Hand-over after the visit to the growers' co-operative

They spray rice terraces and orchards that a tractor can't enter, and today they do it with knapsacks. They want a folding six-rotor spraying drone, and across their members and dealers they expect to take 10,000 a year.

**Work**
- It carries 20 litres of mix, 20 kg, per flight.
- One battery must last 9 minutes in the hover with the tank full. Their chargers take 14-cell lithium packs of 51.8 V nominal, and they planned their charging for a hover draw of about 6.2 kW.
- It must put out at least 3 litres a minute. They stock flat-fan tips, 110 degrees, size 01, run at 4 bar, and want to keep them.
- It has to hold its height above the crop and notice obstacles without the pilot's help.

**Size and handling**
- Ready to fly, it must fit the launch platform on their trailer: 2.8 m wide, 2.5 m long, with 0.85 m under the canopy rail.
- Folded, it travels on one 1,200 x 800 mm pallet.
- Two people lift it onto the truck with its battery in and no liquid: 32 kg at most.
- One person unfolds it, and changes an empty tank and a flat battery for full ones, wearing gloves and without tools.

**Surroundings**
- It flies in light rain and in its own spray mist, stands on wet soil, and is rinsed with a garden hose at the end of the day.

How it is built, and from what, they leave to us.

The designer's answer:

**What 20 litres asks of six rotors**

I plan for 28.9 kg with the battery. With 20 kg of mix that is 48.9 kg, or 480 N, so each rotor lifts 80 N in the hover. For climb and steering I want about 1.65 times that: 132 N each, 792 N in all. Those 132 N are the load case for arms, hinges and frame.

The battery follows from the brief: 6.2 kW × 0.15 h = 930 Wh, which at 51.8 V is 18 Ah. But 18 Ah lasts 9 minutes only if the pack is emptied completely; with a fifth left to spare the cells it is 0.8 × 9 = 7.2 minutes. The electronics also take about 4 A on top of the rotors' 120 A, so the pack needs 124 A × 0.15 h / 0.8 = 23.3 Ah. I take 25 Ah. Each cell then holds 92.5 Wh in 13 x 86 x 208 mm, about 400 Wh per litre, which lithium polymer cells for drones reach. Fourteen pouch cells weigh 14 × 0.49 = 6.9 kg.

**Fitting the rotors, the pallet and the canopy**

| Choice | Taken | Alternative, and why it loses |
|---|---|---|
| Rotor | 837 mm | 700 mm: ideal hover power rises by 837/700 = 1.2, so 9.7 minutes become 8.1 |
| Side arms | fold alongside the body | fold down: arm and motor mount reach 672 + 66 = 738 mm from a pin 583 mm up, into the ground |
| Tank | drops through the frame | stands on the frame: 293 mm for the spray bars, 95 mm from rear arm to deck and 553 mm of tank make 941 mm, over the 850 allowed |
| Arm tube | 38 x 1.2 mm | 30 x 1.2 mm: half the stiffness, so the rotor tilts 1.6° at peak thrust instead of 0.8° |

The tank hangs on the centre of the rotor pattern, so the trim stays put as it empties. The battery sits 157 mm behind it. Pumps, flow meter and avionics go in the nose and offset part of its weight.

**Letting front and rear arms pass**

A side arm is 672 mm long and the front and rear hinges are 430 mm apart, so the folded arms overlap. The front beam therefore stands on two rails and the rear beam hangs under them, which puts the rear hinges 122 mm lower. The rear arms also lean 4°, so they dip a further 30 mm where they pass the front hinges. They fold first. The price is that the rear rotors lean too, and the aircraft hovers about 2° nose-up.

The nose and tail arms are only 313 mm long and fold down. Thrust then presses each one into the closed back of its root.

**Hinge and lock**

Peak thrust puts 132 N × 0.672 m = 89 N·m on a side hinge. An 8 mm pin carries the fold. The arm's knuckle lies in a channel whose end is a cone, and a sleeve with an M45 x 3 thread squeezes cone and knuckle together. A wedge on the knuckle completes the cone on its open side. An over-centre latch is quicker, but it shows every tenth of wear as play at the rotor, while the sleeve takes wear up. It costs seven turns per arm and has no detent. Vibration could unwind it in flight and free the arm, so a safe lock is still missed: it needs a spring catch that holds at any tightness and opens with a gloved hand. Its teeth have to be worked out, because the sleeve's twelve ribs would let it slip back by up to 30°, or 0.25 mm of thread. So has its place, clear of the sleeve's 21 mm way out and of the folding arms.

At the mouth of its socket the tube sees 132 N × 576 mm = 76 N·m. Over 1,237 mm³ that is 61 MPa, against about 275 MPa yield for 6061-T6. From no thrust to full it swings by ±31 MPa, against about 97 MPa in fatigue.

**Rotor drive**

| | Hover | Peak |
|---|---|---|
| Thrust, estimated from the blade section | 80 N | 132 N |
| Speed | 2,350 rpm | 3,050 rpm |
| Torque, estimated | 3.6 N·m | 6.3 N·m |
| Shaft power | 0.89 kW | 2.0 kW |

A 100 x 15 mm outrunner of 75 rpm/V is rated 2.4 kW and drives the propeller directly. At 3.6 N·m it takes 28 A in its phases. The controller draws 20 A, and 46 A for seconds. It lies under the motor and gives its heat to the cast mount through a pad. Two 6001 bearings take the thrust; their static rating is above 2 kN.

**Spray and ground sensing**

A size 01 tip gives about 0.45 L/min at 4 bar. Seven would do, but four side arms with two each make eight: 3.6 L/min. Each bar has its own 1.5 L/min diaphragm pump and valve, and hangs under a rotor so that the downwash carries the spray into the crop. A turning 24 GHz radar between the skids has one array that looks level and one that looks down.

**Pieces at 10,000 a year**

The volume pays for moulds and dies.

| Pieces | Material | Process, and what it asks |
|---|---|---|
| Beam shells, bay frame, lock sleeves, blades, tees | PA6-GF30 | injection moulded; even walls, draft, open beam ends leaning 3° |
| Rails, arm tubes, legs, skids, spray bars | aluminium 6061-T6 | sawn, drilled, anodised; spacers round the bolts that cross rails and arm tubes |
| Hinge roots | aluminium 6061-T6 | extruded, one section for side roots and one for end roots; cone turned; end roots also milled |
| Knuckles | aluminium 7075-T6 | turned and milled |
| Motor mounts, bases, bells, blade hubs | aluminium A380 | die cast; seats, holes and threads machined afterwards |
| Hinge pins | stainless 420 | headed, hardened, ground |
| Covers, pods, radome | ASA | injection moulded |
| Tank | HDPE | blow moulded, with its handle |
| Battery case and lid | PC-ABS V0 | injection moulded |
| Arm rests, end stops | TPU | injection moulded |
| Bulkhead | aluminium 5052-H32 | stamped and bent |

Stators with their magnet rings, pumps, flow meter, radar drive and front end, flight unit, camera, valves, nozzles, cells, battery connector and bearings are bought.

**Wires and hoses across a fold**

Each arm has a 6 mm² pair and a bus pair. They run through the root, past the hinge pin and inside the tube, with a little slack. Two pairs of 8 mm² link the rear power board to the front one. Hoses run outside, in rubber rings under the side arms, so they can be changed without opening an arm.

**Building and servicing**

Landing gear, rails and bay frame come first. The beams arrive with their arms pinned in and bolt to the rails through metal limiters, so the bolts don't crush the shells. Radar, nose, covers, pods and propellers follow, then tank and battery. A pod comes off with three screws and opens the controller. A propeller comes off with four.

**Check against the brief**

| Target | Verdict |
|---|---|
| 20 L, 20 kg | Payload met on the estimated thrust, 792 N against 480 N. The tank is estimated at 20.2 L to the lip, so a full charge is nearly brimful; to be tested, and the crown and filler neck must rise before the mould is cut |
| 9 min laden hover at about 6.2 kW | Not shown until the draw is measured: 0.8 × 25 Ah / 124 A = 0.161 h, or 9.7 min, with a fifth left in the cells. Above 133 A they must be larger. With the electronics the draw is 124 A × 51.8 V = 6.4 kW, 4% above their plan; the growers must say whether their charging allows it. Spraying empties the tank in 5.6 min |
| 51.8 V packs | Met: 14 cells |
| 3 L/min with 01 tips | Open: 3.6 L/min with 4 bar at the tips, and still 3.1 L/min if hoses and valves leave only 3 bar. The pumps are rated 4 bar at their outlets, so these losses must be worked out, and stronger pumps chosen to keep 4 bar at the tips |
| Height hold, obstacles | To be tested |
| 2.8 x 2.5 x 0.85 m open | Met: 2.51 x 2.21 x 0.745 m, to the top of the tank's handle |
| 1,200 x 800 mm folded | Met: about 1,050 x 660 mm over mounts and blades |
| 32 kg without liquid | Planned at 28.9 kg, 3.1 kg under; potting, catches and stop come on top and must be added up |
| One person, gloves, no tools | To be tested. A full tank weighs about 21 kg and must rise 365 mm to clear the deck; that lift has to be checked against manual-handling guidance |
| Rain, mist, hose | To be tested. Pods, radar and battery lid are sealed; the beams and the nose shed water but aren't sealed. Water there could short the battery's 52 V, so the power boards and the spray board must be potted up to their plugs, the plugs packed with silicone grease as they are pushed home, and the battery's two screws on the rear board covered with silicone rubber. The model has none of this yet. A blown fuse then costs a whole board |
| Wet soil | To be tested: 480 N on four feet of 26 x 130 mm is about 36 kPa. They must be wider if they sink so far that the radome, 50 mm up, nears the mud |
| 10,000 a year | Suits the processes chosen; not costed |

Weak spots still open:
- Under full thrust the nylon beams let the nose arm tilt by an estimated 0.4° and the tail arm by 0.8°. Wet nylon gives more, so stress and creep at the root screws have to be worked out, and ribs added there if the shells fall short.

**What keeps the sprayer on the ground**

There is no wired stop button. The battery's switch and the radio link stop the rotors. If the link fails, that switch lies between turning blades, so a safe stop is still missed: a hand-held stop with a receiver of its own must shut off all six controllers when pressed, but never on a lost signal, which would drop the sprayer in flight. The receiver's place has to be worked out, and how its command reaches the controllers when the flight unit or their shared bus has failed.

The model that follows has neither this stop nor the catches yet. Both hold up its release, because people can be hurt.

design.py (build123d, millimetres) builds the pieces and their assembly, and ends with product, the parts list, where each made piece names the folder of its shop programs. Its other words: bodies: what moves as one, the first standing still; joins: how the copies of a body hold; joints: a tree, each at 0 in the pose drawn; stops: copies that meet at the end of a range; order: each copy with the way it comes from, and how far; show: about six seconds of the product at work; limbs: a latch, tab or flap that bends as part of its piece; carries: the load of its use; yearly: how many are made in a year; spec: the ratings, loads, sizes and flows of such a product; drives: what moves each axis; tools: tool points with their payload; balances: it walks, flies, swims or balances; harnesses: wires and cables with their ends, holds and runs, cut to length. Part 1 of 4:

FILE: design.py
"""Folding six-rotor crop sprayer with a 20 litre drop-in tank. The nose points to -y."""
import math
from collections import defaultdict, namedtuple
from functools import cache

from build123d import *


# ---------------------------------------------------------------- sizes: layout
SIDE_PIVOT = (200, 215)                 # fold pins of the four side arms
SIDE_SWEEP, SIDE_ARM, END_ARM = 19, 672, 313
SIDE_FOLD, END_FOLD = 106, 90           # side arms fold alongside, end arms fold down
RAIL_X, RAIL_Z, RAIL_W, RAIL_H, RAIL_WALL, RAIL_LENGTH = 162, 529, 20, 50, 1.5, 524
RAIL_TOP, RAIL_BOTTOM = RAIL_Z + RAIL_H / 2, RAIL_Z - RAIL_H / 2
DECK_T = 2.5
DECK_Z = RAIL_TOP + DECK_T

# Beams, in their own frame: y points away from the tank, z = 0 is the seam between the shells.
# The rear arms are pitched so that they dip under the front ones as they fold.
Beam = namedtuple("Beam", "turn z up down pitch side_z end_y end_z board_y")
FRONT = Beam(180, RAIL_TOP + 29, 29, 48, 0, 0, 375, -26, 205)
REAR = Beam(0, RAIL_BOTTOM - 38, 38, 38, 4, -5, 382, 6.5, 246)
BEAM_WALL, BEAM_EDGE, BEAM_CORNER, BEAM_INNER_Y = 3, 10, 14, 140
BEAM_PLAN = [(262, BEAM_INNER_Y), (262, 271), (186, 245), (176, 268), (100, 290), (38, 302), (33, 400)]
BATTERY_NOTCH = (106, 212)
BELLY = (112, 148)                      # the front beam deepens between these two x
SNOUT_SHORT = {1: 18, -1: 28}           # from an end arm's pin back to the edge of the upper and the lower shell
MOUTH_LEAN = 3                          # of open ends and notches, along which a mould shuts
WELL_ROUND, RIB_ROUND = 1, 0.75         # inside corners of the screw wells, and at the roots of ribs
RAIL_BOLT_Y, RAIL_WASHER, LARGE_WASHER, RAIL_WELL = (157, 250), (10, 1, 5.3), (15, 1.2, 5.3), 16
STOP_W, STOP_H, STOP_REACH, STOP_FOOT, STOP_SCREWS = 26, 32, 48, 4, (16, 39)  # buffer that a folded end arm lies against
STOP_Y = {FRONT: 350, REAR: 358}        # its face
CASE_SCREWS = {FRONT: [(80, 277), (30, 156)], REAR: [(50, 285), (122, 156)]}
HATCH = {FRONT: (168, 60, 217, 10), REAR: (168, 56, 247, 24)}  # width, depth, y, corner
TRUNK_WAY, TRUNK_HOLE, TRUNK_D = {FRONT: (104, 168), REAR: (116, 236)}, 26, 11
HATCH_SCREW_X, COWL_SCREW_X = 95, 72
BULKHEAD_SCREWS = [(side * x, y) for x, y in ((64, 169), (79, 157)) for side in (1, -1)]
COWL, COWL_Y = (176, 70, 20), 232
POWER_BOARD, POWER_HOLES, POWER_T, POWER_BOSS = (124, 56), (52, 44), 2, 17
PLUG_Y, PLUG_POST_X, PLUG_PIN_X, PLUG_SCREW_X = 234, 13, 21.5, 36
CONTACT_WASHER = (11, 1.2, 5.3)         # conical, pressed flat; it keeps a post tight on its land

# ---------------------------------------------------------------- sizes: fold, along the arm from its pin
ROOT_HALF, ROOT_LIP, ROOT_SEAT, ROOT_CORNER = 26, 10, 21.1, 4
ROOT_START, SPIGOT_START, SPIGOT_END, SPIGOT_D = -80, 29, 54, (51.9, 49)
ROOT_SCREW_OFF, SIDE_SCREWS, END_SCREWS = 19, (-14, -68), (-38, -72)
LEDGE_Y, LEDGE_GAP, LEDGE_END, LEDGE_CORNER = (4, 19), 28, -22, 9  # the feet by which an end root stands on the lower shell
WINDOW_S, WINDOW_D, END_CLIP_S = -45, 24, -51   # cable way
KNUCKLE_D, KNUCKLE_BORE, KNUCKLE_TAIL, KNUCKLE_END = 42, 32, -12, 96
FORK_W, FORK_END, SOCKET_START, COLLAR_START, DOWEL_S = 22, 32, 36, 56, 47
LOCK_D, LOCK_PITCH, LOCK_TURNS = 45, 3, (7, 11.1)  # M45 x 3 6H/6g; turns that free the arm, and the sleeve
LOCK_PLAY = 0.08                        # off the knuckle's thread and on the sleeve's, which puts both inside their classes
SLEEVE_START, SLEEVE_LENGTH, SLEEVE_D, SLEEVE_CONE, SLEEVE_THREAD, SLEEVE_RIBS = 35, 55, 58, 21, 28, 12
PIN_D, PIN_PLAY, PIN_HEAD, PIN_THREAD, PIN_WASHER = 8, 0.04, (13, 4), 10, (12, 1.6, 6.4)
BUSH_D, BUSH_Z = 10, (14.5, 19.5)
DRAG_WASHER, DRAG_SQUEEZE = (15, 1.5, 8.2), 0.04  # between knuckle and root; the pin's nut sets their friction to 3.5 N m
WEDGE_W, WEDGE_PROUD, WEDGE_PEG = 28, 0.04, (4, 1.6)
TUBE_D, TUBE_WALL, TUBE_SHORT = 38, 1.2, 49     # the tube ends this far short of the motor's axis

# ---------------------------------------------------------------- sizes: motor, pod and propeller
MOUNT_TOP, MOUNT_RIM, MOUNT_R, MOUNT_WALL = 40, 22, (54, 66), 2
TAIL_LENGTH, TAIL_HALF, TAIL_TOP = 190, 22, 34
SKIRT_END, SKIRT_Z = -50, 4             # the tail's walls run on into the dome and close round the tube
TUBE_BOLTS, DROP_X = (-72, -160), -92
POD_BOTTOM, POD_FOOT_R, POD_SHIFT, POD_WALL = -38, 48, -7, 1.8
VENT_X, VENT_D = -36, 6.5
POD_SCREW_R, POD_SCREW_ANGLES, POD_SCREW_HOLE = 59, (0, 115, -115), 3.3
LENS, LENS_Z = (20, 32), -11
FACET_ANGLE, FACET_TOP, FACET_LEAN = 52, (62, 12), 26  # a flat at each side of the lamp: radius and height where it starts
POD_SEAL, POD_SEAL_SQUEEZED = (3, 2.5), 2  # width, thickness; 40 Shore A
ESC_D, ESC_T, ESC_Z, ESC_SCREW_R, ESC_SCREW_ANGLES = 94, 1.6, 31, 41, (50, 130, -50, -130)
ESC_BOSS_D, ESC_BOSS_CAP = 6.4, 2.5     # each boss rises through the top, so that its hole stays blind and the pod tight
PHASE_X, PHASE_PITCH, LEADS_Y = 41, 7.2, -45
ESC_NOTCH, PHASE_GROMMET = (16, 40), (10, MOUNT_WALL, 6)  # width, and distance from the axis; hole, groove, bore
SUPPLY_X, SUPPLY_PITCH, HEAT_PAD_X, HEAT_PAD = -19, 14, 8, (38, 34, 1.5)
MOTOR_SCREW_R, PROP_SCREW_R, DIAGONALS = 31, 14, (45, 135, 225, 315)
STATOR_D, STATOR_BORE, STATOR_Z, STATOR_H, TEETH, MAGNETS, AIR_GAP = 100, 72, 10, 15, 36, 42, 0.5
BEARING = (12, 28, 8)                   # 6001 with C3 play
BEARING_SPAN, TOWER_H = 24, 25.5
BEARING_SEAT, JOURNAL = 27.983, 12.005  # N7, which stays tight to 80 C, and k5
BELL_D, BELL_TOP, YOKE_BORE, YOKE_Z, BELL_WINDOWS, WINDOW_DRAFT = 108, 37, 105, (5, 30), 6, 3
SHAFT_HEAD, SHAFT_PRESS = (16, 2.5), 0.02
HUB, HUB_T, CLAMP_T, BLADE_PIVOT = (86, 30), 6, 3, 30
BLADE_ROOT, BLADE_BORE, WASHER = (25, 6.4), 6.2, (22, 0.8)
BLADE_SPRING, SPRING_FITTED = (18, 6.4, 0.7, 1.3), 1  # outside, bore, thickness, free height
HUB_H = HUB_T + BLADE_ROOT[1] + 2 * WASHER[1] + SPRING_FITTED
# x from the pivot, leading edge, trailing edge, thickness, angle of the chord; sized for 80 N at 2350 rpm and 132 N at 3050
BLADE_ROWS = [(0, 11, 11, 5.2, 0), (16, 11.5, 12, 5.3, 0), (36, 15, 21, 5.3, 9), (60, 21, 32, 5.2, 17), (90, 25, 47, 5, 19), (130, 26, 54, 4.8, 18),
              (180, 25, 51, 4.5, 16.5), (240, 22, 44, 4, 14.5), (300, 17, 35, 3.2, 13), (345, 12, 28, 2.6, 11.5), (372, 6, 22, 2.2, 11), (388, -3, 18, 1.8, 10.5)]
# With so little camber, the lift ahead of the spar balances the nose-down moment, and the blade keeps its pitch
BLADE_LAND, BLADE_CAMBER, BLADE_SWING = 1, 0.024, (-100, 108)  # a blade swings until it meets the bell or a post of the hub

# ---------------------------------------------------------------- sizes: spray bars
DROP_D, BAR_D, SPRAY_WALL, BAR_Z, BAR_OUT, BAR_IN = 22, 18, 1, -270, 78, 160
SADDLE_R, SADDLE_HALF, SADDLE_SEAT, HANGER_Z = 21.5, 15.5, -23, -52
NOZZLE_REACH, NOZZLE_HOSE_Z, VALVE_OFF, VALVE_TOP, VALVE_LEAD_Z = 17, 21, 24, 40, 58
NOZZLE_SCREW = 8                        # from the end of the bar
HOSE_D, HOSE_EYE = 6, 26
SPRAY_TEE = (BAR_D, 44, DROP_D - 0.4, 33)  # run: bore, length; branch: bore at its floor, length

# ---------------------------------------------------------------- sizes: landing gear and radar
LEG_D, SKID_D, BRACE_D, GEAR_WALL = 20, 18, 16, 1.5
LEG_FOOT, LEG_HEAD = Vector(256, 164, 13), Vector(RAIL_X, 78, RAIL_BOTTOM)
LEG_WAY, LEG_SPAN = (LEG_HEAD - LEG_FOOT).normalized(), (LEG_HEAD - LEG_FOOT).length
SKID_LENGTH, FOOT, BRACE_Z = 680, (26, 130), 191
BRACE_ON_LEG = (BRACE_Z - LEG_FOOT.Z) / LEG_WAY.Z
BRACE_END = LEG_FOOT + LEG_WAY * BRACE_ON_LEG
SKID_ANGLE, BRACE_ANGLE = math.degrees(math.acos(LEG_WAY.Y)), math.degrees(math.acos(-LEG_WAY.X))
SKID_TEE, BRACE_TEE = (SKID_D, 44, LEG_D, 46), (LEG_D, 32, BRACE_D, 46)
TEE_WALL, TEE_FLOOR, TEE_BOLT, TEE_BOSS, TEE_SLIT, SOCKET_PLAY = 2.5, 13, 32, 14, 0.6, 0.1
SOCKET_FLANGE, SOCKET_SCREW_Y, SOCKET_FLOOR, SOCKET_BOLT, SOCKET_DEPTH = (30, 70, 4), 27, 6, 30, 46
LEG_LENGTH = LEG_SPAN - TEE_FLOOR - SOCKET_FLOOR
BRACKET, BRACKET_ROUND = (44, 16, 2, 290), 0.5
BRACKET_Z = BRACE_Z - BRACE_D / 2
RADAR_Z, RADAR_D, RADAR_H, RADAR_FLANGE, RADAR_WALL, RADAR_BASE_T = 160, 132, 110, 146, 2, 3.5
RADAR_SCREW_R, RADAR_POST_Y, RADAR_DRIVE_R, RADAR_DRIVE_ANGLES, RADAR_SOCKET_X = 69.5, 24, 40, (0, 120, 240), -36
RADAR_DRIVE_H, TURNTABLE_H, CARRIER, CARRIER_SCREW = 20, 8, (25, 40, 2, 40), (12, 12, 30)
REST_Y, REST_W, REST_SCREW_Y, REST_FOOT = -20, 14, 15, 4
REST_JAW, REST_MOUTH = 7, (27, 44, 28)  # mouth: width at the tube's axis and outside, depth; each lip is 2.6 inside the tube
REST_PLAN = [(0, -24), (6, -44), (18, -78), (44, -66), (52, -34), (74, -2), (74, 16), (44, 35), (17, 48), (0, 24)]

# ---------------------------------------------------------------- sizes: tank, battery, nose
TANK_HALF, TANK_DEPTH, TANK_WALL, TANK_EDGE, TANK_BLEND, TANK_SUMP = 127, 184, 2.5, 15, 2.5, -332
TANK_SIDE = [(28, TANK_SUMP), (68, -321), (TANK_HALF, -319), (TANK_HALF, 0), (162, 0)]
TANK_CROWN = [(168, 82), (96, 136), (-134, 136), (-168, 100)]
HANDLE_PATH, HANDLE_D = [(-122, 110), (-103, 176), (58, 176), (77, 110)], 24
NECK_AT, NECK_LEAN, NECK_D, NECK_H, NECK_PITCH = (132, 0, 109), 37, 60, 22, 6  # DIN 61 canister neck
NECK_RIDGE, NECK_THREAD, CAP_PLAY = (3.6, 1.6, 2), (-14, 1.75), 0.5  # root, crest, height; start under the mouth, turns
NECK_CORE = NECK_D - 2 * NECK_RIDGE[2]
CAP_VENT = 3                            # lets air in as fast as the pumps draw; a duckbill in it keeps the liquid in
SHOE_X, SHOE, SHOE_Z = 103, (34, 136), (-365, -310)
SPOUT, SPOUT_FLOAT = 28, 6.5            # the outlet's spigot; room for a long or sagging tank above the coupling
COLLAR_DEPTH, TANK_PLAY, BATTERY_PLAY, DECK_Y = 36, 1.8, 0.5, (-136, 216)
GUIDE_DEPTH, GUIDE_GAP = 120, 150       # the battery's collar goes on down as a channel at each end
BATTERY_Y, BATTERY, BATTERY_WALL = 157, (200, 102, 222), 2.4
HEAD, HEAD_Y, HEAD_CHAMFER, LID_H = (234, 158, 38), 19, 3.5, 12
LID_GASKET, LID_GASKET_W, LID_GAP, BUTTON_D, BOOT_D = 2, 3.2, 1.4, 14, 17
LID_SCREWS = [(x, y) for x in (-104, 108) for y in (-51, 89)]
CELL, CELLS, BMS_Z, BUSBAR_Z, BMS_POST_Y, GRIP_SPAN, BUTTON = (13, 86, 208), 14, 4, 14, 34, 120, (70, 30)
CELL_PAD, CELL_PAD_Z = (70, 50, 8), -70
LATCH_X, LATCH_W, LATCH_T, LATCH_FOOT, LATCH_HOOK, LATCH_SWING = HEAD[0] / 2 + 1.5, 24, 2.6, (28, 3), 5, 7
LATCH_FLARE, BACKSTOP = 7, (10.4, 3.4, 52)  # the post that ends the thumb's push: place, thickness, height
LATCH_SCREWS, LATCH_BOSS_H = [(21, 6), (21, -6)], 11
BULKHEAD_Y, BULKHEAD_T, BULKHEAD_BEND, BULKHEAD_H = -180, 2.5, 3, 109
BULKHEAD_HALF, FLANGE, SHELF = 128, (87, 30), ((44, 52), (20, 76))  # half width and reach
CHEEK_X, CHEEK_Z, CHEEK_TIP = RAIL_X - RAIL_W / 2, (-7.5, -66), (-62, -24)  # the bulkhead's ends are bent forward and bolted to the rails
CHEEK_BOLTS = [(-28, -15), (-52, -15)]  # y and z
BELLY_Z = FRONT.z - FRONT.down
PUMP_X, PUMP_Y, PUMP_Z, PUMP_LUG, PUMP_H = (-110, -37, 37, 110), -155, 352, (6, 86), 100
SPRAY_BOARD, SPRAY_HOLES, SPRAY_BOARD_Z, SPRAY_BOARD_T, STANDOFF = (150, 46), (140, 36), -33, 1.6, (8, 20)
LEAD_HOLES = [(-78, -67), (-37, -67), (37, -67), (78, -67), (0, -67), (-94, -50)]
COVER_SCREWS = [(x * side, z) for x, z in ((88, -27), (82, -95)) for side in (-1, 1)]
COVER_WALL, COVER_EDGE, COVER_DEPTH = 2.2, 10, (62, 92)
COVER_VENT_Z, MEMBRANE = -36, (116, 12, 0.4, 3)  # it seals both vents from behind
COVER_BACK = [(93, -117), (112, -62), (110, -0.5)]
COVER_FACE = [(0.62 * x, 0.62 * z - 6) for x, z in COVER_BACK]
CAMERA, CAMERA_Y, CAMERA_SCREW = (54, 36, 22), -76, (12, -68)
FLIGHT_UNIT, FLIGHT_Y = (80, 40, 20), -30
DAMPERS, DAMPER_D, DAMPER_T, DAMPER_NECK = [(x, y) for x in (-32, 32) for y in (-12, 12)], 13, 8, 6  # the flight unit floats on four at 22 Hz
CONE_AT, CONE_D, CONE_H, CONE_FOOT, CONE_ROUND = (-41, 4), (40, 22), 72, 4, 1.5
TRUNK_CLIPS = ((-112, -14), (0, -14), (118, -12))  # y and z on a rail
FRONT_HOSE_CLIP, REAR_HOSE_CLIP = (-195, 8), (150, 178)  # y and z on a rail, above the stowed blades; x and y under the rear beam
SPACER_TUBE, SPACER_HOLE = (6, 0.9), 6.1  # round each M4 bolt that crosses a hollow section; those that could drop out are set in retaining compound
VALVE_GROMMET = (8, 2, 4)               # hole, groove, bore
EDGE_BREAK = 0.25                       # brushed off stamped and sawn edges that a hand meets
STRETCH = 0.8                           # by which rubber pieces are too tight for their seats

X, Y, Z = Vector(1, 0, 0), Vector(0, 1, 0), Vector(0, 0, 1)
CUT = Mode.SUBTRACT
PITCH = {3: 0.5, 4: 0.7, 5: 0.8, 6: 1}
Bore = namedtuple("Bore", "at along d depth tap ream", defaults=(0, False))  # tap: depth of the thread


# ---------------------------------------------------------------- features
def tan(angle):
    return math.tan(math.radians(angle))


def polar(r, angle, z=0):
    return Vector(r * math.cos(math.radians(angle)), r * math.sin(math.radians(angle)), z)


def both_sides(half):
    return [*half, *((-x, y) for x, y in reversed(half))]


def oblong(w, h, x=0, y=0):
    return [(x - w / 2, y - h / 2), (x + w / 2, y - h / 2), (x + w / 2, y + h / 2), (x - w / 2, y + h / 2)]


def spot(place, *point):
    return (place * Pos(*point)).position


def heading(place, way):
    return spot(place, way) - place.position


def outline(points, r=0, plane=Plane.XY, inset=0):
    """A polygon with round corners, set in all round."""
    with BuildSketch(plane) as sketch:
        Polygon(*points, align=None)
        if r:
            fillet(sketch.vertices(), r)
        if inset:
            offset(amount=-inset, kind=Kind.INTERSECTION)
    return sketch.sketch


def prism(points, z0, z1, r=0, draft=0, inset=0, plane=Plane.XY, mode=Mode.ADD):
    """An outline raised from z0 to z1; with draft it narrows toward z1."""
    first = outline(points, r, plane.offset(z0), inset)
    if draft:
        loft([first, outline(points, r, plane.offset(z1), inset + abs(z1 - z0) * tan(draft))], ruled=True, mode=mode)
    else:
        extrude(first, z1 - z0, dir=plane.z_dir, mode=mode)


def post(at, d, length, way=Z, draft=0, mode=Mode.ADD):
    """A round boss or hole, or a list of them, that starts at d and narrows by its draft."""
    foot = (Align.CENTER, Align.CENTER, Align.MIN)
    with Locations(*(Plane(origin=p, z_dir=way) for p in (at if isinstance(at, list) else [at]))):
        if draft:
            Cone(d / 2, d / 2 - length * tan(draft), length, align=foot, mode=mode)
        else:
            Cylinder(d / 2, length, align=foot, mode=mode)


def turned(profile, mode=Mode.ADD):
    revolve(outline(profile, plane=Plane.XZ), Axis.Z, mode=mode)


def rib(a, b, z0, z1, root=2.2, draft=1):
    side = (Vector(b) - Vector(a)).normalized().cross(Z) * root / 2
    prism([(p.X, p.Y) for p in (Vector(a) + side, Vector(b) + side, Vector(b) - side, Vector(a) - side)], z0, z1, draft=draft)


def square_edges(part):
    """The edges at which two faces meet at an angle."""
    normals = defaultdict(list)
    for face in part.faces():
        for edge in face.edges():
            normals[edge].append(face.normal_at(edge @ 0.5))
    return [edge for edge, pair in normals.items() if pair[0].get_angle(pair[-1]) > 45]


def drill(bores):
    """Drilled holes with their points; a thread is plain at its major diameter."""
    cutters = []
    for bore in bores:
        core = bore.d - PITCH[bore.d] if bore.tap else bore.d
        with BuildPart() as cutter:
            turned([(0, 0), (bore.d / 2, 0), *([(bore.d / 2, bore.tap), (core / 2, bore.tap)] if bore.tap else []), (core / 2, bore.depth), (0, bore.depth + 0.3 * core)])
        cutters.append(Plane(origin=bore.at, z_dir=bore.along) * cutter.part)
    if cutters:
        add(cutters, mode=CUT)


def tube(d, wall, length, bores=()):
    with BuildPart() as part:
        turned([(d / 2 - wall, 0), (d / 2, 0), (d / 2, length), (d / 2 - wall, length)])
        drill(bores)
    return part.part


# ---------------------------------------------------------------- frames of the arms
def beam_place(beam):
    return Pos(0, 0, beam.z) * Rot(0, 0, beam.turn)


def arm_frame(beam, side):
    """x runs out along the arm from its pin, z is up. side: 1 or -1 for a side arm, 0 for the end arm."""
    at = (side * SIDE_PIVOT[0], SIDE_PIVOT[1], beam.side_z) if side else (0, beam.end_y, beam.end_z)
    return Pos(at) * Rot(beam.pitch, 0, 0) * Rot(0, 0, 90 - side * (90 - SIDE_SWEEP))


def fold_frame(beam, side):
    """z is the pin, and the arm folds toward y."""
    return arm_frame(beam, side) * Rot({1: 180, 0: -90, -1: 0}[side], 0, 0)


def root_seats(beam, half):
    """Where the screws of the upper (1) or lower (-1) shell enter the roots, with the way out of each."""
    seats = []
    for side in (1, -1):
        frame, face = fold_frame(beam, side), -side * half
        seats += [(spot(frame, s, -ROOT_SCREW_OFF, face * ROOT_HALF), heading(frame, Z * face)) for s in SIDE_SCREWS]
    frame, face = fold_frame(beam, 0), -ROOT_HALF if half > 0 else LEDGE_Y[1]
    return seats + [(spot(frame, s, face, k * ROOT_SCREW_OFF), heading(frame, -Y * half)) for s in END_SCREWS for k in (1, -1)]


# ---------------------------------------------------------------- frame
def case_screws(beam):
    return [(x * side, y) for x, y in CASE_SCREWS[beam] for side in (1, -1)]


RAIL_BOLTS = [(side * RAIL_X, y) for side in (1, -1) for y in RAIL_BOLT_Y]


def well_floor(beam, half):
    """The floor of a rail bolt's well is thinner on the side of the washer."""
    return BEAM_WALL - LARGE_WASHER[1] * ((half > 0) == (beam == FRONT))


@cache
def beam_skin(beam, half, inset):
    """The outside of a shell with its screw wells, set in by inset."""
    depth = beam.up if half > 0 else beam.down
    plan = BEAM_PLAN if beam == FRONT else [BATTERY_NOTCH, (BATTERY_NOTCH[0], BEAM_INNER_Y), *BEAM_PLAN]
    bellied = beam == FRONT and half < 0
    with BuildPart() as skin:
        prism(both_sides(plan), 0, half * (depth - inset + bellied), BEAM_CORNER, 1.5, inset)
        if bellied:
            prism(both_sides([(BELLY[0], -depth), (BELLY[1], -beam.up), (320, -beam.up), (320, 40)]), 0, -450, 15, inset=inset, plane=Plane.XZ, mode=Mode.INTERSECT)
        walls = [e for f in skin.faces() if abs(f.normal_at().Z) < 0.1 for e in f.edges()]
        fillet([e for f in skin.faces() if f.normal_at().Z * half > 0.5 for e in f.edges() if e in walls], BEAM_EDGE - inset)
        wells = [(Vector(x, y, half * well_floor(beam, half)), Z * half, RAIL_WELL, LARGE_WASHER[0]) for x, y in RAIL_BOLTS]  # floor, the way it faces, diameter, flat seat
        wells += [(Vector(x, y, -BEAM_WALL), -Z, 10, 8) for x, y in case_screws(beam) if half < 0]
        for at, out in root_seats(beam, half):
            surface = beam.up if bellied and abs(at.X) > BELLY[1] else depth
            if surface - at.Z * half > BEAM_WALL + 0.5:
                wells.append((at + out * BEAM_WALL, out, 12, 10))
        with BuildPart(mode=CUT):
            for at, out, d, seat in wells:
                with BuildPart() as well:
                    post(at - Z * half * (inset + 1), d + 1.6 * inset, depth + 10, Z * half, -1)
                    split(bisect_by=Plane(origin=at - out * inset, z_dir=out))
                    if not inset:
                        fillet(well.faces().sort_by(Axis(at, out))[0].edges(), (d - seat) / 2)
        if inset == BEAM_WALL:
            fillet([e for e in skin.edges(Select.NEW) if e.center().Z * half > BEAM_WALL], WELL_ROUND)
    return skin.part


def beam_mouths(beam, half):
    """Outlines cut from the ends of both shells, where the roots come out and the arms swing."""
    frame = Pos(*SIDE_PIVOT) * Rot(0, 0, SIDE_SWEEP)
    edge = RAIL_X + RAIL_W / 2 + 1
    side = [(edge, 120), (edge, 172), *((p.X, p.Y) for p in (spot(frame, -12, -12), spot(frame, 26, -12), spot(frame, 26, 70))), (300, 300), (300, 120)]
    return [side, [(-x, y) for x, y in side], oblong(120, 100, 0, beam.end_y - SNOUT_SHORT[half] + 50)]


def beam_openings(beam, half):
    """What is open in a shell's roof or floor: hinge pins, cable ways, the hatch."""
    with BuildSketch() as openings:
        for side in (1, -1):
            pin = spot(arm_frame(beam, side), 0, 0, half * (ROOT_HALF + 6))
            add(outline(oblong(22, 36, pin.X, pin.Y - 7), 10.5))
            if (half > 0) == (beam == REAR):
                with Locations((side * TRUNK_WAY[beam][0], TRUNK_WAY[beam][1])):
                    Circle(TRUNK_HOLE / 2)
            if half > 0 and beam == REAR:
                with Locations((side * PLUG_POST_X, PLUG_Y)):
                    Circle(7)
            if half < 0 and beam == REAR:
                with Locations((side * REAR_HOSE_CLIP[0], REAR_HOSE_CLIP[1])):
                    Circle(2.5)
            if half > 0 and beam == FRONT:
                with Locations(spot(fold_frame(beam, side), CONE_AT[0], CONE_AT[1] + 11)):
                    Circle(3.5)
        if half > 0 and beam == REAR:
            with Locations((0, PLUG_Y)):
                Circle(2.5)
        if half < 0:
            add(outline(oblong(*HATCH[beam][:2], 0, HATCH[beam][2]), HATCH[beam][3]))
            with Locations(*oblong(*POWER_HOLES, 0, beam.board_y)[:2]):  # a driver reaches the power board's screws
                Circle(4.6)
    return openings.sketch


def beam_shell(beam, half):
    depth = beam.up if half > 0 else beam.down
    floor = half * (depth - BEAM_WALL)
    ribs = [((-34, 290), (34, 290))]
    if half > 0:  # bosses: places, height, screw, depth of the pilot hole
        bosses = [(oblong(*POWER_HOLES, 0, beam.board_y), POWER_BOSS, 2.9, POWER_BOSS), (case_screws(beam), floor, 4.2, floor)]
        bosses += [([(side * COWL_SCREW_X, COWL_Y + 10) for side in (1, -1)], 6, 2.9, 6 + BEAM_WALL)] * (beam == FRONT)
        bosses += [([(side * PLUG_SCREW_X, PLUG_Y) for side in (1, -1)], 8, 4.2, 8 + BEAM_WALL)] * (beam == REAR)
        ribs += [((-92, beam.board_y + 22), (92, beam.board_y + 22)), *(((side * 92, 218), (side * 92, 272)) for side in (1, -1))]
    else:
        bosses = [(BULKHEAD_SCREWS if beam == FRONT else [(side * HATCH_SCREW_X, HATCH[beam][2]) for side in (1, -1)], 8, 4.2, 8 + BEAM_WALL)]
        bosses += [([(0, STOP_Y[beam] - y) for y in STOP_SCREWS], 8, 4.2, 8 + BEAM_WALL)]
        ribs += [((side * x, 147), (side * x, 184)) for x in (14, 50) for side in (1, -1)] * (beam == FRONT)
    if half > 0 or beam == REAR:
        ribs += [((side * 100, 264), (side * 153, 253)) for side in (1, -1)]
    with BuildPart() as shell:
        add(beam_skin(beam, half, 0))
        add(beam_skin(beam, half, BEAM_WALL), mode=CUT)
        with BuildPart():
            for a, b in ribs:
                rib(a, b, floor + half, floor - half * 7)
            for points, height, screw, _ in bosses:
                post([(x, y, floor - half * height) for x, y in points], 2.1 * screw, height + 1, Z * half, -1)
        fillet(shell.edges(Select.NEW), RIB_ROUND)
        if half > 0 and beam == FRONT:  # a wall closes the snout above the root
            with BuildPart():
                y = beam.end_y - SNOUT_SHORT[half] - 3
                rib((-40, y), (40, y), floor + 1, beam.end_z + ROOT_HALF + 0.8, 2.6, 0.6)
                add(beam_skin(beam, half, BEAM_WALL / 2), mode=Mode.INTERSECT)
            fillet(shell.edges(Select.NEW), RIB_ROUND)
        with BuildPart(mode=CUT):
            for mouth in beam_mouths(beam, half):
                prism(mouth, 0, half * 60, draft=MOUTH_LEAN, inset=-0.4)
            extrude(beam_openings(beam, half), half * 55, dir=Z)
            for points, height, screw, deep in bosses:
                post([(x, y, floor - half * height) for x, y in points], 0.86 * screw, deep, Z * half, 0.5)
            post([(x, y, 0) for x, y in RAIL_BOLTS], CRUSH_SLEEVE[0] + 0.1, BEAM_WALL, Z * half)
            post([at - Z * half for at, _ in root_seats(beam, half)], 5.8, BEAM_WALL + 2, Z * half)
            if half < 0:
                post([(x, y, 0) for x, y in case_screws(beam)], 4.5, BEAM_WALL, -Z)
    return shell.part


def make_front_upper_shell():
    return beam_shell(FRONT, 1)


def make_front_lower_shell():
    return beam_shell(FRONT, -1)


def make_rear_upper_shell():
    return beam_shell(REAR, 1)


def make_rear_lower_shell():
    return beam_shell(REAR, -1)


@cache
def cowl_skin(inset):
    width, length, height = COWL
    with BuildPart() as skin:
        loft([outline(oblong(width, length), 10, inset=1.3 * inset), outline(oblong(width - 56 + 2 * inset, length - 8), 10, Plane.XY.offset(height - inset), 1.1 * inset)], ruled=True)
        fillet(skin.edges().group_by(Axis.Z)[-1], 5 - inset)
        for side in (1, -1):
            post((side * COWL_SCREW_X, 10, 2 - inset), 7 + 1.6 * inset, height, draft=-1.5, mode=CUT)
    return skin.part


COWL_VENTS = [oblong(50, 14, x, COWL[1] / 2) for x in (-30, 30)]


def make_cowl():
    with BuildPart() as cowl:
        add(cowl_skin(0))
        add(cowl_skin(2), mode=CUT)
        for vent in COWL_VENTS:
            prism(vent, 0, 11, draft=5, mode=CUT)
        for side in (1, -1):
            post((side * COWL_SCREW_X, 10, 0), 3.2, 2, mode=CUT)
    return cowl.part


def make_rear_cover():
    width, length, _, corner = HATCH[REAR]
    with BuildPart() as cover:
        prism(oblong(2 * HATCH_SCREW_X + 16, length + 6), 0, -2.2, 12, 3)
        prism(oblong(width, length), 0, 3, corner, 2, 0.3)
        prism(oblong(width, length), 3, 0, corner, 2, 1.8, mode=CUT)
        for side in (1, -1):
            post((side * HATCH_SCREW_X, 0, 0), 4.5, 3, -Z, mode=CUT)
    return cover.part


SOCKET_SCREWS = [end * LEG_HEAD.Y + k * SOCKET_SCREW_Y for end in (-1, 1) for k in (-1, 1)]
CRUSH_SLEEVE = (8, 1.2, RAIL_H - RAIL_WALL)
# y, hole for the bolt, and the face that its crush sleeve goes in by: top (1) or bottom
RAIL_HOLES = [*((end * y, 5.5, end) for y in RAIL_BOLT_Y for end in (1, -1)), *((y, 4.5, 1) for y in SOCKET_SCREWS)]


def make_crush_sleeve():
    return tube(*CRUSH_SLEEVE)


# A limiter runs through both shells from the washer to the rail, so that a rail bolt clamps metal
LIMITER = {FRONT: FRONT.z - RAIL_TOP + well_floor(FRONT, 1), REAR: RAIL_BOTTOM - REAR.z + well_floor(REAR, -1)}


def make_front_limiter():
    return tube(*CRUSH_SLEEVE[:2], LIMITER[FRONT])


def make_rear_limiter():
    return tube(*CRUSH_SLEEVE[:2], LIMITER[REAR])


def make_end_stop():
    plan = oblong(STOP_W, STOP_REACH, 0, -STOP_REACH / 2)
    with BuildPart() as stop:
        prism(plan, 0, -STOP_H, 3, 0.5)
        prism(oblong(STOP_W - 10, STOP_REACH, 0, -STOP_REACH / 2 - 6), -STOP_FOOT, -STOP_H, 2, -1, mode=CUT)
        prism([(-9, -STOP_H), (-STOP_REACH, -STOP_FOOT - 2), (-STOP_REACH, -STOP_H)], -STOP_W, STOP_W, plane=Plane.YZ, mode=CUT)
        post([(0, -y, 0) for y in STOP_SCREWS], 4.5, STOP_FOOT, -Z, mode=CUT)
    return stop.part


def rail_bores(side):
    return [*(Bore((0, y, k * RAIL_H / 2), -Z * k, CRUSH_SLEEVE[0] + 0.1 if k == face else d, 4) for y, d, face in RAIL_HOLES for k in (1, -1)),
            *(Bore((face * RAIL_W / 2, REST_Y + k * REST_SCREW_Y, 0), -X * face, d, 4) for face, d in ((side, SPACER_HOLE), (-side, 4.5)) for k in (1, -1)),
            *(Bore((face * RAIL_W / 2, BULKHEAD_Y + y, BELLY_Z + z - RAIL_Z), -X * face, d, 4) for face, d in ((side, SPACER_HOLE), (-side, 4.5)) for y, z in CHEEK_BOLTS),
            *(Bore((-side * RAIL_W / 2, y, z), X * side, 5, 4) for y, z in TRUNK_CLIPS),
            Bore((side * RAIL_W / 2, *FRONT_HOSE_CLIP), -X * side, 5, 4), Bore((-side * RAIL_W / 4, 0, -RAIL_H / 2), Z, 5, 4)]


def rail(side):
    with BuildPart() as part:
        prism(oblong(RAIL_W, RAIL_H), -RAIL_LENGTH / 2, RAIL_LENGTH / 2, 2, plane=Plane.XZ)
        prism(oblong(RAIL_W, RAIL_H), -RAIL_LENGTH / 2, RAIL_LENGTH / 2, 2, inset=RAIL_WALL, plane=Plane.XZ, mode=CUT)
        drill(rail_bores(side))
    return part.part


def make_right_rail():
    return rail(1)


def make_left_rail():
    return rail(-1)


BAYS = [(oblong(2 * TANK_HALF, TANK_DEPTH), 14, -TANK_PLAY, COLLAR_DEPTH), (oblong(*BATTERY[:2], 0, BATTERY_Y), 8, -BATTERY_PLAY, GUIDE_DEPTH)]  # outline, corner, inset at the deck, depth
GUIDE_NOTCH = both_sides([(GUIDE_GAP / 2 - 25, -COLLAR_DEPTH), (GUIDE_GAP / 2, -GUIDE_DEPTH - 15)])
LATCH_BOSSES = [(LATCH_X + x, BATTERY_Y + y, 0) for x, y in LATCH_SCREWS]


def guide_notch(mode=Mode.ADD):
    """The gap between the battery's two guides."""
    prism(GUIDE_NOTCH, -BATTERY_Y - 56, -BATTERY_Y + 56, 8, plane=Plane.XZ, mode=mode)


def make_bay_frame():
    with BuildPart() as bay:
        prism(oblong(2 * RAIL_X + RAIL_W, DECK_Y[1] - DECK_Y[0], 0, sum(DECK_Y) / 2), -DECK_T, 0, 8, 2)
        for plan, corner, inset, depth in BAYS:
            prism(plan, -1, -depth, corner, 0.6, inset - DECK_T)
            fillet(bay.edges(Select.NEW), DECK_T / 2)
        guide_notch(CUT)
        with BuildPart():
            for side in (1, -1):
                for y in (130, 190):
                    rib((side * (BATTERY[0] / 2 + BATTERY_PLAY + 0.8), y), (side * (RAIL_X - RAIL_W / 2 - 0.3), y), -1, -14, 2)
                for y in (-66, -22, 22, 66):
                    rib((side * (TANK_HALF + TANK_PLAY + 0.8), y), (side * (RAIL_X - RAIL_W / 2 - 0.3), y), -1, -20, 2)
            post(LATCH_BOSSES, 2.1 * 4.2, LATCH_BOSS_H, -Z, 1)
        fillet(bay.edges(Select.NEW), RIB_ROUND)
        for y, d in [*((y, 4.5) for y in SOCKET_SCREWS), (RAIL_BOLT_Y[0], 5.5)]:
            post([(side * RAIL_X, y, 0) for side in (1, -1)], d, DECK_T, -Z, mode=CUT)
        post(LATCH_BOSSES, 0.86 * 4.2, LATCH_BOSS_H, -Z, 0.5, CUT)
        for plan, corner, inset, depth in BAYS:
            prism(plan, 0, -depth, corner, 0.6, inset, mode=CUT)
            prism(plan, 0, -2.7, corner, 45, inset - 2.3, mode=CUT)
    return bay.part


def rest_clips():
    """Where the two folded arms of one side cross the arm rest, from the middle of the rail's outer face."""
    centres = []
    for beam, side in ((FRONT, -1), (REAR, 1)):
        folded = beam_place(beam) * fold_frame(beam, side) * Rot(0, 0, SIDE_FOLD)
        at = spot(folded, (REST_Y - folded.position.Y) / heading(folded, X).Y, 0)
        centres.append((at.X - RAIL_X - RAIL_W / 2, at.Z - RAIL_Z))
    return centres


REST_BORES = [Bore((REST_FOOT, 0, k * REST_SCREW_Y), -X, SPACER_HOLE, REST_FOOT + 1) for k in (1, -1)]


def make_arm_rest():
    with BuildPart() as rest:
        prism(REST_PLAN, 0, REST_W / 2, 5, 1)
        prism(REST_PLAN, REST_W / 2, 1.5, 5, 2, 3, mode=CUT)
        for x, y in rest_clips():
            post((x, y, 0), TUBE_D + 2 * REST_JAW, REST_W / 2, draft=1)
            post((x, y, 0), TUBE_D, REST_W / 2, draft=-1, mode=CUT)
            prism([(x + out, y + up) for up, out in both_sides([(REST_MOUTH[0] / 2, 0), (REST_MOUTH[1] / 2, REST_MOUTH[2])])], 0, REST_W, draft=-1, mode=CUT)
        prism(oblong(REST_FOOT, 20, REST_FOOT / 2), 0, REST_SCREW_Y + 7, draft=0.5)
        mirror(about=Plane.XY)
        drill(REST_BORES)
    return rest.part


# ---------------------------------------------------------------- folds
SIDE_ROOT_BORES = [*(Bore((s, -ROOT_SCREW_OFF, k * ROOT_HALF), -Z * k, 5, 11.5, 10.2) for s in SIDE_SCREWS for k in (1, -1)), Bore((WINDOW_S, -ROOT_HALF, 0), Y, WINDOW_D, 10)]
END_ROOT_BORES = [*(Bore((s, y, k * ROOT_SCREW_OFF), way, 5, 11.5, 10.2) for s in END_SCREWS for k in (1, -1) for y, way in ((-ROOT_HALF, Y), (LEDGE_Y[1], -Y))),
                  Bore((END_CLIP_S, -ROOT_HALF, 0), Y, 5, 7)]
PIN_BORE = Bore((0, 0, ROOT_HALF), -Z, PIN_D, 2 * ROOT_HALF + 2, ream=True)


def root_section(footed):
    ledge, lip = LEDGE_Y if footed else (ROOT_LIP, ROOT_LIP)
    cheek = [(ledge, ROOT_SEAT), (-DRAG_WASHER[0] / 2 - 0.5, ROOT_SEAT), (-DRAG_WASHER[0] / 2 - 3, ROOT_SEAT - 4)]  # flat where a drag washer bears
    with BuildSketch() as section:
        Polygon(*oblong(ROOT_HALF + lip, 2 * ROOT_HALF, (lip - ROOT_HALF) / 2), align=None)
        fillet(section.vertices() if footed else section.vertices().group_by(Axis.X)[0], ROOT_CORNER)
        with BuildSketch(mode=CUT):
            Circle(ROOT_SEAT)
            split(bisect_by=Plane.YZ, keep=Keep.BOTTOM)
            Polygon(*cheek, *((x, -y) for x, y in reversed(cheek)), align=None)
            Rectangle(lip, LEDGE_GAP, align=(Align.MIN, Align.CENTER))
    return section.sketch


def spigot_r(s):
    return (SPIGOT_D[0] + (SPIGOT_D[1] - SPIGOT_D[0]) * (s - SPIGOT_START) / (SPIGOT_END - SPIGOT_START)) / 2


SPIGOT = [(spigot_r(SPIGOT_END) - 0.5, SPIGOT_END), (spigot_r(SPIGOT_END - 1), SPIGOT_END - 1), (spigot_r(SPIGOT_START), SPIGOT_START)]


def root(bores, footed=False):
    """A channel that the arm's knuckle lies in; its coned end is the collet that the sleeve squeezes."""
    with BuildPart() as part:
        extrude(Plane.YZ.offset(ROOT_START) * root_section(footed), SPIGOT_END - ROOT_START, dir=X)
        if footed:  # the feet are milled away where the knuckle swings
            prism(oblong(100, 2 * ROOT_SEAT, LEDGE_END + 50), -LEDGE_Y[0], -LEDGE_Y[1], LEDGE_CORNER, plane=Plane.XZ, mode=CUT)
            prism(oblong(100, 60, LEDGE_END + 50), -ROOT_LIP, -LEDGE_Y[1], plane=Plane.XZ, mode=CUT)
        revolve(outline([*((s, r) for r, s in SPIGOT), (SPIGOT_START, 40), (SPIGOT_END, 40)]), Axis.X, mode=CUT)
        drill([*bores, PIN_BORE])
    return part.part


def make_side_root():
    return root(SIDE_ROOT_BORES)


def make_end_root():
    return root(END_ROOT_BORES, footed=True)


KNUCKLE_BORES = [Bore((0, 0, KNUCKLE_D / 2), -Z, BUSH_D, KNUCKLE_D + 2, ream=True), *(Bore((DOWEL_S, 0, k * KNUCKLE_D / 2), -Z * k, 4, 6, ream=True) for k in (1, -1)),
                 Bore((DOWEL_S, KNUCKLE_D / 2, 0), -Y, WEDGE_PEG[0], 4)]
KNUCKLE_FLAT = ROOT_SEAT - DRAG_WASHER[1] + DRAG_SQUEEZE
KNUCKLE_OUTSIDE = [(LOCK_D / 2 - 2, KNUCKLE_END), (LOCK_D / 2, KNUCKLE_END - 2), (LOCK_D / 2, COLLAR_START + 1.5), (KNUCKLE_D / 2, COLLAR_START), (KNUCKLE_D / 2, 0)]
KNUCKLE_SOCKET = [((TUBE_D + SOCKET_PLAY) / 2 + 0.5, KNUCKLE_END), ((TUBE_D + SOCKET_PLAY) / 2, KNUCKLE_END - 0.5), ((TUBE_D + SOCKET_PLAY) / 2, SOCKET_START), (KNUCKLE_BORE / 2, SOCKET_START)]
KNUCKLE_TIP_R = math.sqrt(KNUCKLE_D ** 2 / 4 - KNUCKLE_TAIL ** 2)


def make_knuckle():
    with BuildPart() as knuckle:
        with BuildSketch():
            with BuildLine():
                Polyline(*((s, r) for r, s in [*reversed(KNUCKLE_OUTSIDE), *KNUCKLE_SOCKET, (KNUCKLE_BORE / 2, KNUCKLE_TAIL), (KNUCKLE_TIP_R, KNUCKLE_TAIL)]))
                RadiusArc((KNUCKLE_TAIL, KNUCKLE_TIP_R), (0, KNUCKLE_D / 2), KNUCKLE_D / 2)
            make_face()
        revolve(axis=Axis.X)
        with BuildSketch(Plane.XZ):
            SlotOverall(2 * FORK_END, FORK_W)
        extrude(amount=KNUCKLE_D, both=True, mode=CUT)
        for k in (1, -1):
            with BuildSketch(Plane((-KNUCKLE_D / 2, 0, k * KNUCKLE_FLAT))):
                SlotCenterToCenter(KNUCKLE_D, DRAG_WASHER[0] + 1)
            extrude(amount=3 * k, mode=CUT)
        drill(KNUCKLE_BORES)
    return knuckle.part


def make_drag_washer():
    return make_round(*DRAG_WASHER)


def make_lock_wedge():
    """Completes the root's cone on its open side, so that the sleeve drives the knuckle into the channel. z points out of the channel."""
    seat = KNUCKLE_D / 2
    cone = [(SLEEVE_START, spigot_r(SLEEVE_START)), *((s, r) for r, s in SPIGOT[1::-1])]
    with BuildPart() as wedge:
        revolve(outline([(SLEEVE_START - 0.3, seat), *((s, r + WEDGE_PROUD) for s, r in cone), (SPIGOT_END + 0.3, seat)]), Axis.X)
        prism(oblong(40, WEDGE_W, DOWEL_S), 12, 30, draft=2, mode=Mode.INTERSECT)
        post((DOWEL_S, 0, seat + 0.5), WEDGE_PEG[0] - 0.1, WEDGE_PEG[1] + 0.5, -Z, 1)
    return wedge.part


SLEEVE_MOUTH = [(spigot_r(SLEEVE_START) + 0.6, 0), (spigot_r(SLEEVE_START + 1), 1), (spigot_r(SLEEVE_START + SLEEVE_CONE), SLEEVE_CONE), (LOCK_D / 2, SLEEVE_THREAD)]


def sleeve_moulding():
    core = (LOCK_D - LOCK_PITCH) / 2
    with BuildPart() as sleeve:
        turned([*SLEEVE_MOUTH, (core - 0.1, SLEEVE_THREAD + 2), (core - 0.35, SLEEVE_LENGTH), (24.8, SLEEVE_LENGTH), (25.2, SLEEVE_THREAD + 2), (SLEEVE_D / 2 - 1, SLEEVE_CONE - 2), (SLEEVE_D / 2, 0)])
        with BuildPart(mode=Mode.PRIVATE) as grip:
            loft([outline(oblong(deep, wide, middle), plane=Plane.XY.offset(z)) for deep, wide, middle, z in ((2.1, 3.6, 27.55, 6), (4, 2.6, 26, SLEEVE_LENGTH - 5), (1.6, 2.4, 24.8, SLEEVE_LENGTH - 1))], ruled=True)
        with PolarLocations(0, SLEEVE_RIBS):
            add(grip.part)
    return sleeve.part


def make_lock_sleeve():
    with BuildPart() as sleeve:
        add(sleeve_moulding())
        post((0, 0, SLEEVE_THREAD), LOCK_D, SLEEVE_LENGTH, mode=CUT)
    return sleeve.part


def make_hinge_pin():
    shank, length = (PIN_D - PIN_PLAY) / 2, 2 * ROOT_HALF
    with BuildPart() as pin:
        turned([(0, PIN_HEAD[1]), (PIN_HEAD[0] / 2 - 1, PIN_HEAD[1]), (PIN_HEAD[0] / 2, PIN_HEAD[1] - 1), (PIN_HEAD[0] / 2, 0), (shank, 0), (shank, 2.2 - length), (3, 1.2 - length), (3, -length - PIN_THREAD + 0.8), (2.3, -length - PIN_THREAD), (0, -length - PIN_THREAD)])
        with BuildSketch(Plane.XY.offset(PIN_HEAD[1])):
            RegularPolygon(2.5, 6, major_radius=False)
        extrude(amount=-3, mode=CUT)
    return pin.part


def tube_length(arm):
    return arm - TUBE_SHORT - SOCKET_START

def arm_tube_bores(arm):
    """The tube lies along z, and x is its underside."""
    dowel = X if arm == SIDE_ARM else Y
    bores = [Bore(way * TUBE_D / 2 + Z * (s - SOCKET_START), -way, d, TUBE_D + 1) for s, d, way in [(DOWEL_S, 4.1, dowel), *((arm + x, 4.5, X) for x in TUBE_BOLTS)]]
    bores += [Bore((TUBE_D / 2, 0, arm + x - SOCKET_START), -X, SPACER_HOLE, 4) for x in TUBE_BOLTS]
    return bores + [Bore((TUBE_D / 2, 0, arm + DROP_X - SOCKET_START), -X, VALVE_GROMMET[0], 4)] * (arm == SIDE_ARM)


def make_side_tube():
    return tube(TUBE_D, TUBE_WALL, tube_length(SIDE_ARM), arm_tube_bores(SIDE_ARM))


def make_end_tube():
    return tube(TUBE_D, TUBE_WALL, tube_length(END_ARM), arm_tube_bores(END_ARM))


def chord(r):
    """How far from a tube's axis a spacer's rim meets the radius r."""
    return math.sqrt(r ** 2 - SPACER_TUBE[0] ** 2 / 4)


CLAMP_SPACER = chord(TUBE_D / 2) + chord(TUBE_D / 2 - TUBE_WALL)
BRACE_SPACER = BRACE_D / 2 + chord(BRACE_D / 2 - GEAR_WALL)
CHEEK_SPACER = RAIL_W - RAIL_WALL
REST_SPACER = REST_FOOT + CHEEK_SPACER


def make_clamp_spacer():
    return tube(*SPACER_TUBE, CLAMP_SPACER)


def make_brace_spacer():
    return tube(*SPACER_TUBE, BRACE_SPACER)


def make_cheek_spacer():
    return tube(*SPACER_TUBE, CHEEK_SPACER)


def make_rest_spacer():
    return tube(*SPACER_TUBE, REST_SPACER)


BUNG_D = TUBE_D - 2 * TUBE_WALL + STRETCH
BUNG_T, BUNG_X, BUNDLE_D, BUNDLE_OFF = 6, -125, 10, -9


def make_bung():
    with BuildPart() as bung:
        post((0, 0, 0), BUNG_D, BUNG_T)
        post((0, BUNDLE_OFF, 0), BUNDLE_D, BUNG_T, mode=CUT)
    return bung.part


# ---------------------------------------------------------------- motor mount and pod
TAIL = oblong(TAIL_LENGTH - 40, 2 * TAIL_HALF, -TAIL_LENGTH / 2 - 20)
MOUNT_BORES = [*(Bore((x, 0, TUBE_D / 2 - 1), Z, 4, 13.4, 11.2) for x in TUBE_BOLTS), *(Bore(polar(ESC_SCREW_R, a, ESC_Z), Z, 3, 9, 7.5) for a in ESC_SCREW_ANGLES),
               *(Bore(polar(MOTOR_SCREW_R, a, MOUNT_TOP), -Z, 4.5, 3) for a in DIAGONALS),
               *(Bore(polar(POD_SCREW_R, a, MOUNT_RIM), Z, POD_SCREW_HOLE, MOUNT_WALL + 1) for a in POD_SCREW_ANGLES)]


@cache
def mount_skin(inset):
    with BuildPart() as skin:
        turned([(0, MOUNT_RIM), (MOUNT_R[1] - inset, MOUNT_RIM), (MOUNT_R[1] - 0.2 - inset, MOUNT_RIM + 3 - inset / 3), (MOUNT_R[0] - inset / 2, MOUNT_TOP - inset), (0, MOUNT_TOP - inset)])
        with BuildPart() as tail:
            prism(TAIL, MOUNT_RIM, TAIL_TOP - inset, 6, 3, inset)
            fillet(tail.edges().group_by(Axis.Z)[-1], 4 - inset)
        # a well takes the shaft's screw and reaches down to all six transistors
        prism(oblong(*HEAT_PAD[:2], HEAT_PAD_X), ESC_Z + 0.75 * HEAT_PAD[2] + MOUNT_WALL - inset, MOUNT_TOP + 1, 5, -4, MOUNT_WALL - inset, mode=CUT)
        for angle in POD_SCREW_ANGLES:
            prism(oblong(20, 8, POD_SCREW_R + 6), MOUNT_RIM + MOUNT_WALL - inset, MOUNT_TOP + 1, 3.5, -3, -inset, Plane.XY.rotated((0, 0, angle)), CUT)
    return skin.part


def mount_casting():
    skirt = oblong(TAIL_LENGTH + SKIRT_END, 2 * TAIL_HALF, (SKIRT_END - TAIL_LENGTH) / 2)
    with BuildPart() as mount:
        add(mount_skin(0))
        add(mount_skin(MOUNT_WALL), mode=CUT)
        with BuildPart():
            prism(skirt, MOUNT_RIM, MOUNT_TOP, 6, -2)
            prism(skirt, MOUNT_RIM, MOUNT_TOP, 6, 3.5, MOUNT_WALL, mode=CUT)
            add(mount_skin(MOUNT_WALL / 2), mode=Mode.INTERSECT)
        with BuildPart():
            prism(skirt, MOUNT_RIM, SKIRT_Z, 6, 1)
            prism(skirt, MOUNT_RIM, SKIRT_Z, 6, -1.5, MOUNT_WALL, mode=CUT)
            for x in TUBE_BOLTS:
                post((x, 0, TAIL_TOP - 1), 9, 18, -Z, 2)
                rib((x, 1 - TAIL_HALF), (x, TAIL_HALF - 1), TAIL_TOP - 2.6, 6, 3.2, 1.2)
                rib((x, -19.6), (x, 19.6), TAIL_TOP - 1.2, 28, 3.4, 1.5)
        with BuildPart():
            for y in (-14, -7, 0, 7, 14):
                rib((6 - TAIL_LENGTH, y), (SKIRT_END, y), TAIL_TOP - 0.5, MOUNT_TOP - 1, 2, 3)
            for x in TUBE_BOLTS:
                rib((x, -17), (x, 17), TAIL_TOP - 0.5, MOUNT_TOP, 3, 3)
            add(mount_skin(MOUNT_WALL * 0.75), mode=CUT)
        post([polar(ESC_SCREW_R, angle, ESC_Z) for angle in ESC_SCREW_ANGLES], ESC_BOSS_D, MOUNT_TOP - ESC_Z - 1, draft=-3)
        post([polar(ESC_SCREW_R, angle, MOUNT_TOP) for angle in ESC_SCREW_ANGLES], ESC_BOSS_D, ESC_BOSS_CAP, draft=45)
        post((-TAIL_LENGTH - 1, 0, 0), TUBE_D + SOCKET_PLAY, TAIL_LENGTH - 40, X, mode=CUT)
        post((0, LEADS_Y, MOUNT_TOP), PHASE_GROMMET[0], MOUNT_WALL, -Z, mode=CUT)
    return mount.part


def make_motor_mount():
    with BuildPart() as mount:
        add(mount_casting())
        drill(MOUNT_BORES)
    return mount.part


@cache
def pod_skin(inset):
    with BuildPart() as skin:
        with BuildSketch(Plane.XY.offset(MOUNT_RIM)):
            Circle(MOUNT_R[1] - 1.05 * inset)
        with BuildSketch(Plane((POD_SHIFT, 0, POD_BOTTOM + inset))):
            Circle(POD_FOOT_R - 0.75 * inset)
        loft(ruled=True)
        fillet(skin.edges().sort_by(Axis.Z)[0], 7 - inset)
        for angle in (FACET_ANGLE, -FACET_ANGLE):
            split(bisect_by=Plane(origin=polar(FACET_TOP[0], angle, FACET_TOP[1]), z_dir=polar(-1, angle, tan(FACET_LEAN))).offset(inset))
    return skin.part


def pod_notch(more=0):
    r, top = TAIL_HALF + POD_SEAL_SQUEEZED - 0.8 + more, MOUNT_RIM + 1
    with BuildPart() as notch:
        post((-75, 0, 0), 2 * r, 30, X)
        prism(both_sides([(r, 0), (r + top * tan(MOUTH_LEAN), top)]), -75, -45, plane=Plane.YZ)
    return notch.part


def pod_rim(depth, outer):
    return [(r, z) for r, z in oblong(POD_SEAL[0] + outer, depth, MOUNT_R[1] + (outer - POD_SEAL[0]) / 2, MOUNT_RIM - depth / 2)]


def make_pod_seal():
    """Runs round the pod's rim, down beside the mount's tail and under the tube."""
    with BuildPart() as seal:
        add(pod_notch(POD_SEAL[1] - POD_SEAL_SQUEEZED))
        prism(oblong(12.5, 60, SKIRT_END - 6.25), -30, MOUNT_RIM, mode=Mode.INTERSECT)
        turned(pod_rim(POD_SEAL[1], 0))
        post((-75, 0, 0), TUBE_D, 30, X, mode=CUT)
        prism(both_sides([(TUBE_D / 2, 0), (TUBE_D / 2 + 0.1, SKIRT_Z), (TAIL_HALF - 0.3, SKIRT_Z), (TAIL_HALF, MOUNT_RIM)]), -75, -45, plane=Plane.YZ, mode=CUT)
    return seal.part


LENS_WINDOW = oblong(*LENS, 0, LENS_Z)


def make_pod():
    with BuildPart() as pod:
        add(pod_skin(0))
        with BuildPart(mode=CUT):
            add(pod_skin(POD_WALL))
            for angle in POD_SCREW_ANGLES:
                prism(oblong(14, 5.6, POD_SCREW_R + 4), MOUNT_RIM, POD_BOTTOM, 2.6, -0.6, plane=Plane.XY.rotated((0, 0, angle)), mode=CUT)
        for angle in POD_SCREW_ANGLES:
            post(polar(POD_SCREW_R, angle, MOUNT_RIM), 2.4, 9, -Z, 0.5, CUT)
        add(pod_notch(), mode=CUT)
        turned(pod_rim(POD_SEAL_SQUEEZED, 1), CUT)
        prism(LENS_WINDOW, 38, 70, 5, plane=Plane.YZ, mode=CUT)
        post([(x, 0, POD_BOTTOM) for x in (0, VENT_X)], VENT_D, POD_WALL, mode=CUT)  # seats of a radio antenna and of a breather
    return pod.part


def make_lens():
    with BuildPart() as lens:
        for inset, outer, inner in ((-1.5, -1.3, 0), (0.1, -0.5, 1.4)):
            with BuildPart():
                prism(LENS_WINDOW, 36, 70, 5, inset=inset, plane=Plane.YZ)
                add(pod_skin(outer), mode=Mode.INTERSECT)
                add(pod_skin(inner), mode=CUT)
    return lens.part


def make_saddle():
    with BuildPart() as saddle:
        prism(oblong(TUBE_BOLTS[0] - TUBE_BOLTS[1] + 16, 2 * SADDLE_HALF, sum(TUBE_BOLTS) / 2), -8, -24, 7, 2)
        post((-TAIL_LENGTH, 0, 0), 2 * SADDLE_R, TAIL_LENGTH, X, mode=Mode.INTERSECT)
        for x in TUBE_BOLTS:
            post((x, 0, SADDLE_SEAT), 9, 4, draft=-3)
            post((x, 0, SADDLE_SEAT), 4.6, 6, draft=1, mode=CUT)
        post((-TAIL_LENGTH, 0, 0), TUBE_D, TAIL_LENGTH, X, mode=CUT)
    return saddle.part


def make_hanger():
    with BuildPart() as hanger:
        add(make_saddle())
        post((DROP_X, 0, HANGER_Z), DROP_D + 4.6, -HANGER_Z - 12, draft=-1)
        post((DROP_X, 0, -SADDLE_R), DROP_D + SOCKET_PLAY, 40, -Z, -0.5, CUT)
        post((DROP_X, 0, -SADDLE_R), 14, 8, draft=2, mode=CUT)
        post((-TAIL_LENGTH, 0, 0), TUBE_D, TAIL_LENGTH, X, mode=CUT)
    return hanger.part


def circuit_board(plan, thickness, holes):
    with BuildPart() as board:
        extrude(plan, thickness)
        for x, y, d in holes:
            post((x, y, 0), d, thickness, mode=CUT)
    return board.part


def make_speed_controller():
    with BuildSketch() as plan:
        Circle(ESC_D / 2)
        add(outline(oblong(ESC_NOTCH[0], 20, 0, ESC_NOTCH[1] + 10), 4), mode=CUT)
    return circuit_board(plan.sketch, ESC_T, [*((p.X, p.Y, 3.2) for p in (polar(ESC_SCREW_R, a) for a in ESC_SCREW_ANGLES)),
                                              *((PHASE_X, k * PHASE_PITCH, 2.9) for k in (-1, 0, 1)), *((SUPPLY_X, k * SUPPLY_PITCH / 2, 4.4) for k in (-1, 1))])


def make_power_board():
    return circuit_board(outline(oblong(*POWER_BOARD), 3), POWER_T, [*((x, y, 3.2) for x, y in oblong(*POWER_HOLES)), *((k * PLUG_POST_X, PLUG_Y - REAR.board_y, 5.3) for k in (1, -1))])


def make_spray_board():
    return circuit_board(outline(oblong(*SPRAY_BOARD), 3), SPRAY_BOARD_T, [(x, y, 3.2) for x, y in oblong(*SPRAY_HOLES)])


# ---------------------------------------------------------------- motor
BASE_R, CAST_STOCK = 37, 0.5
BASE_BOSS_H = 12.5                      # the screws' holes stay blind and the pod tight; a web ties each boss to the wall
DRAIN_D, DRAIN_Z, DRAIN_TURN = 5, 4.8, 25  # out of each pocket between the ribs, level with its floor, beside the boss
BASE_BORES = [*(Bore(polar(MOTOR_SCREW_R, a), Z, 4, 11.6, 9.5) for a in DIAGONALS),
              *(Bore(polar(BASE_R, a + DRAIN_TURN, DRAIN_Z), -polar(1, a + DRAIN_TURN), DRAIN_D, 5) for a in DIAGONALS)]
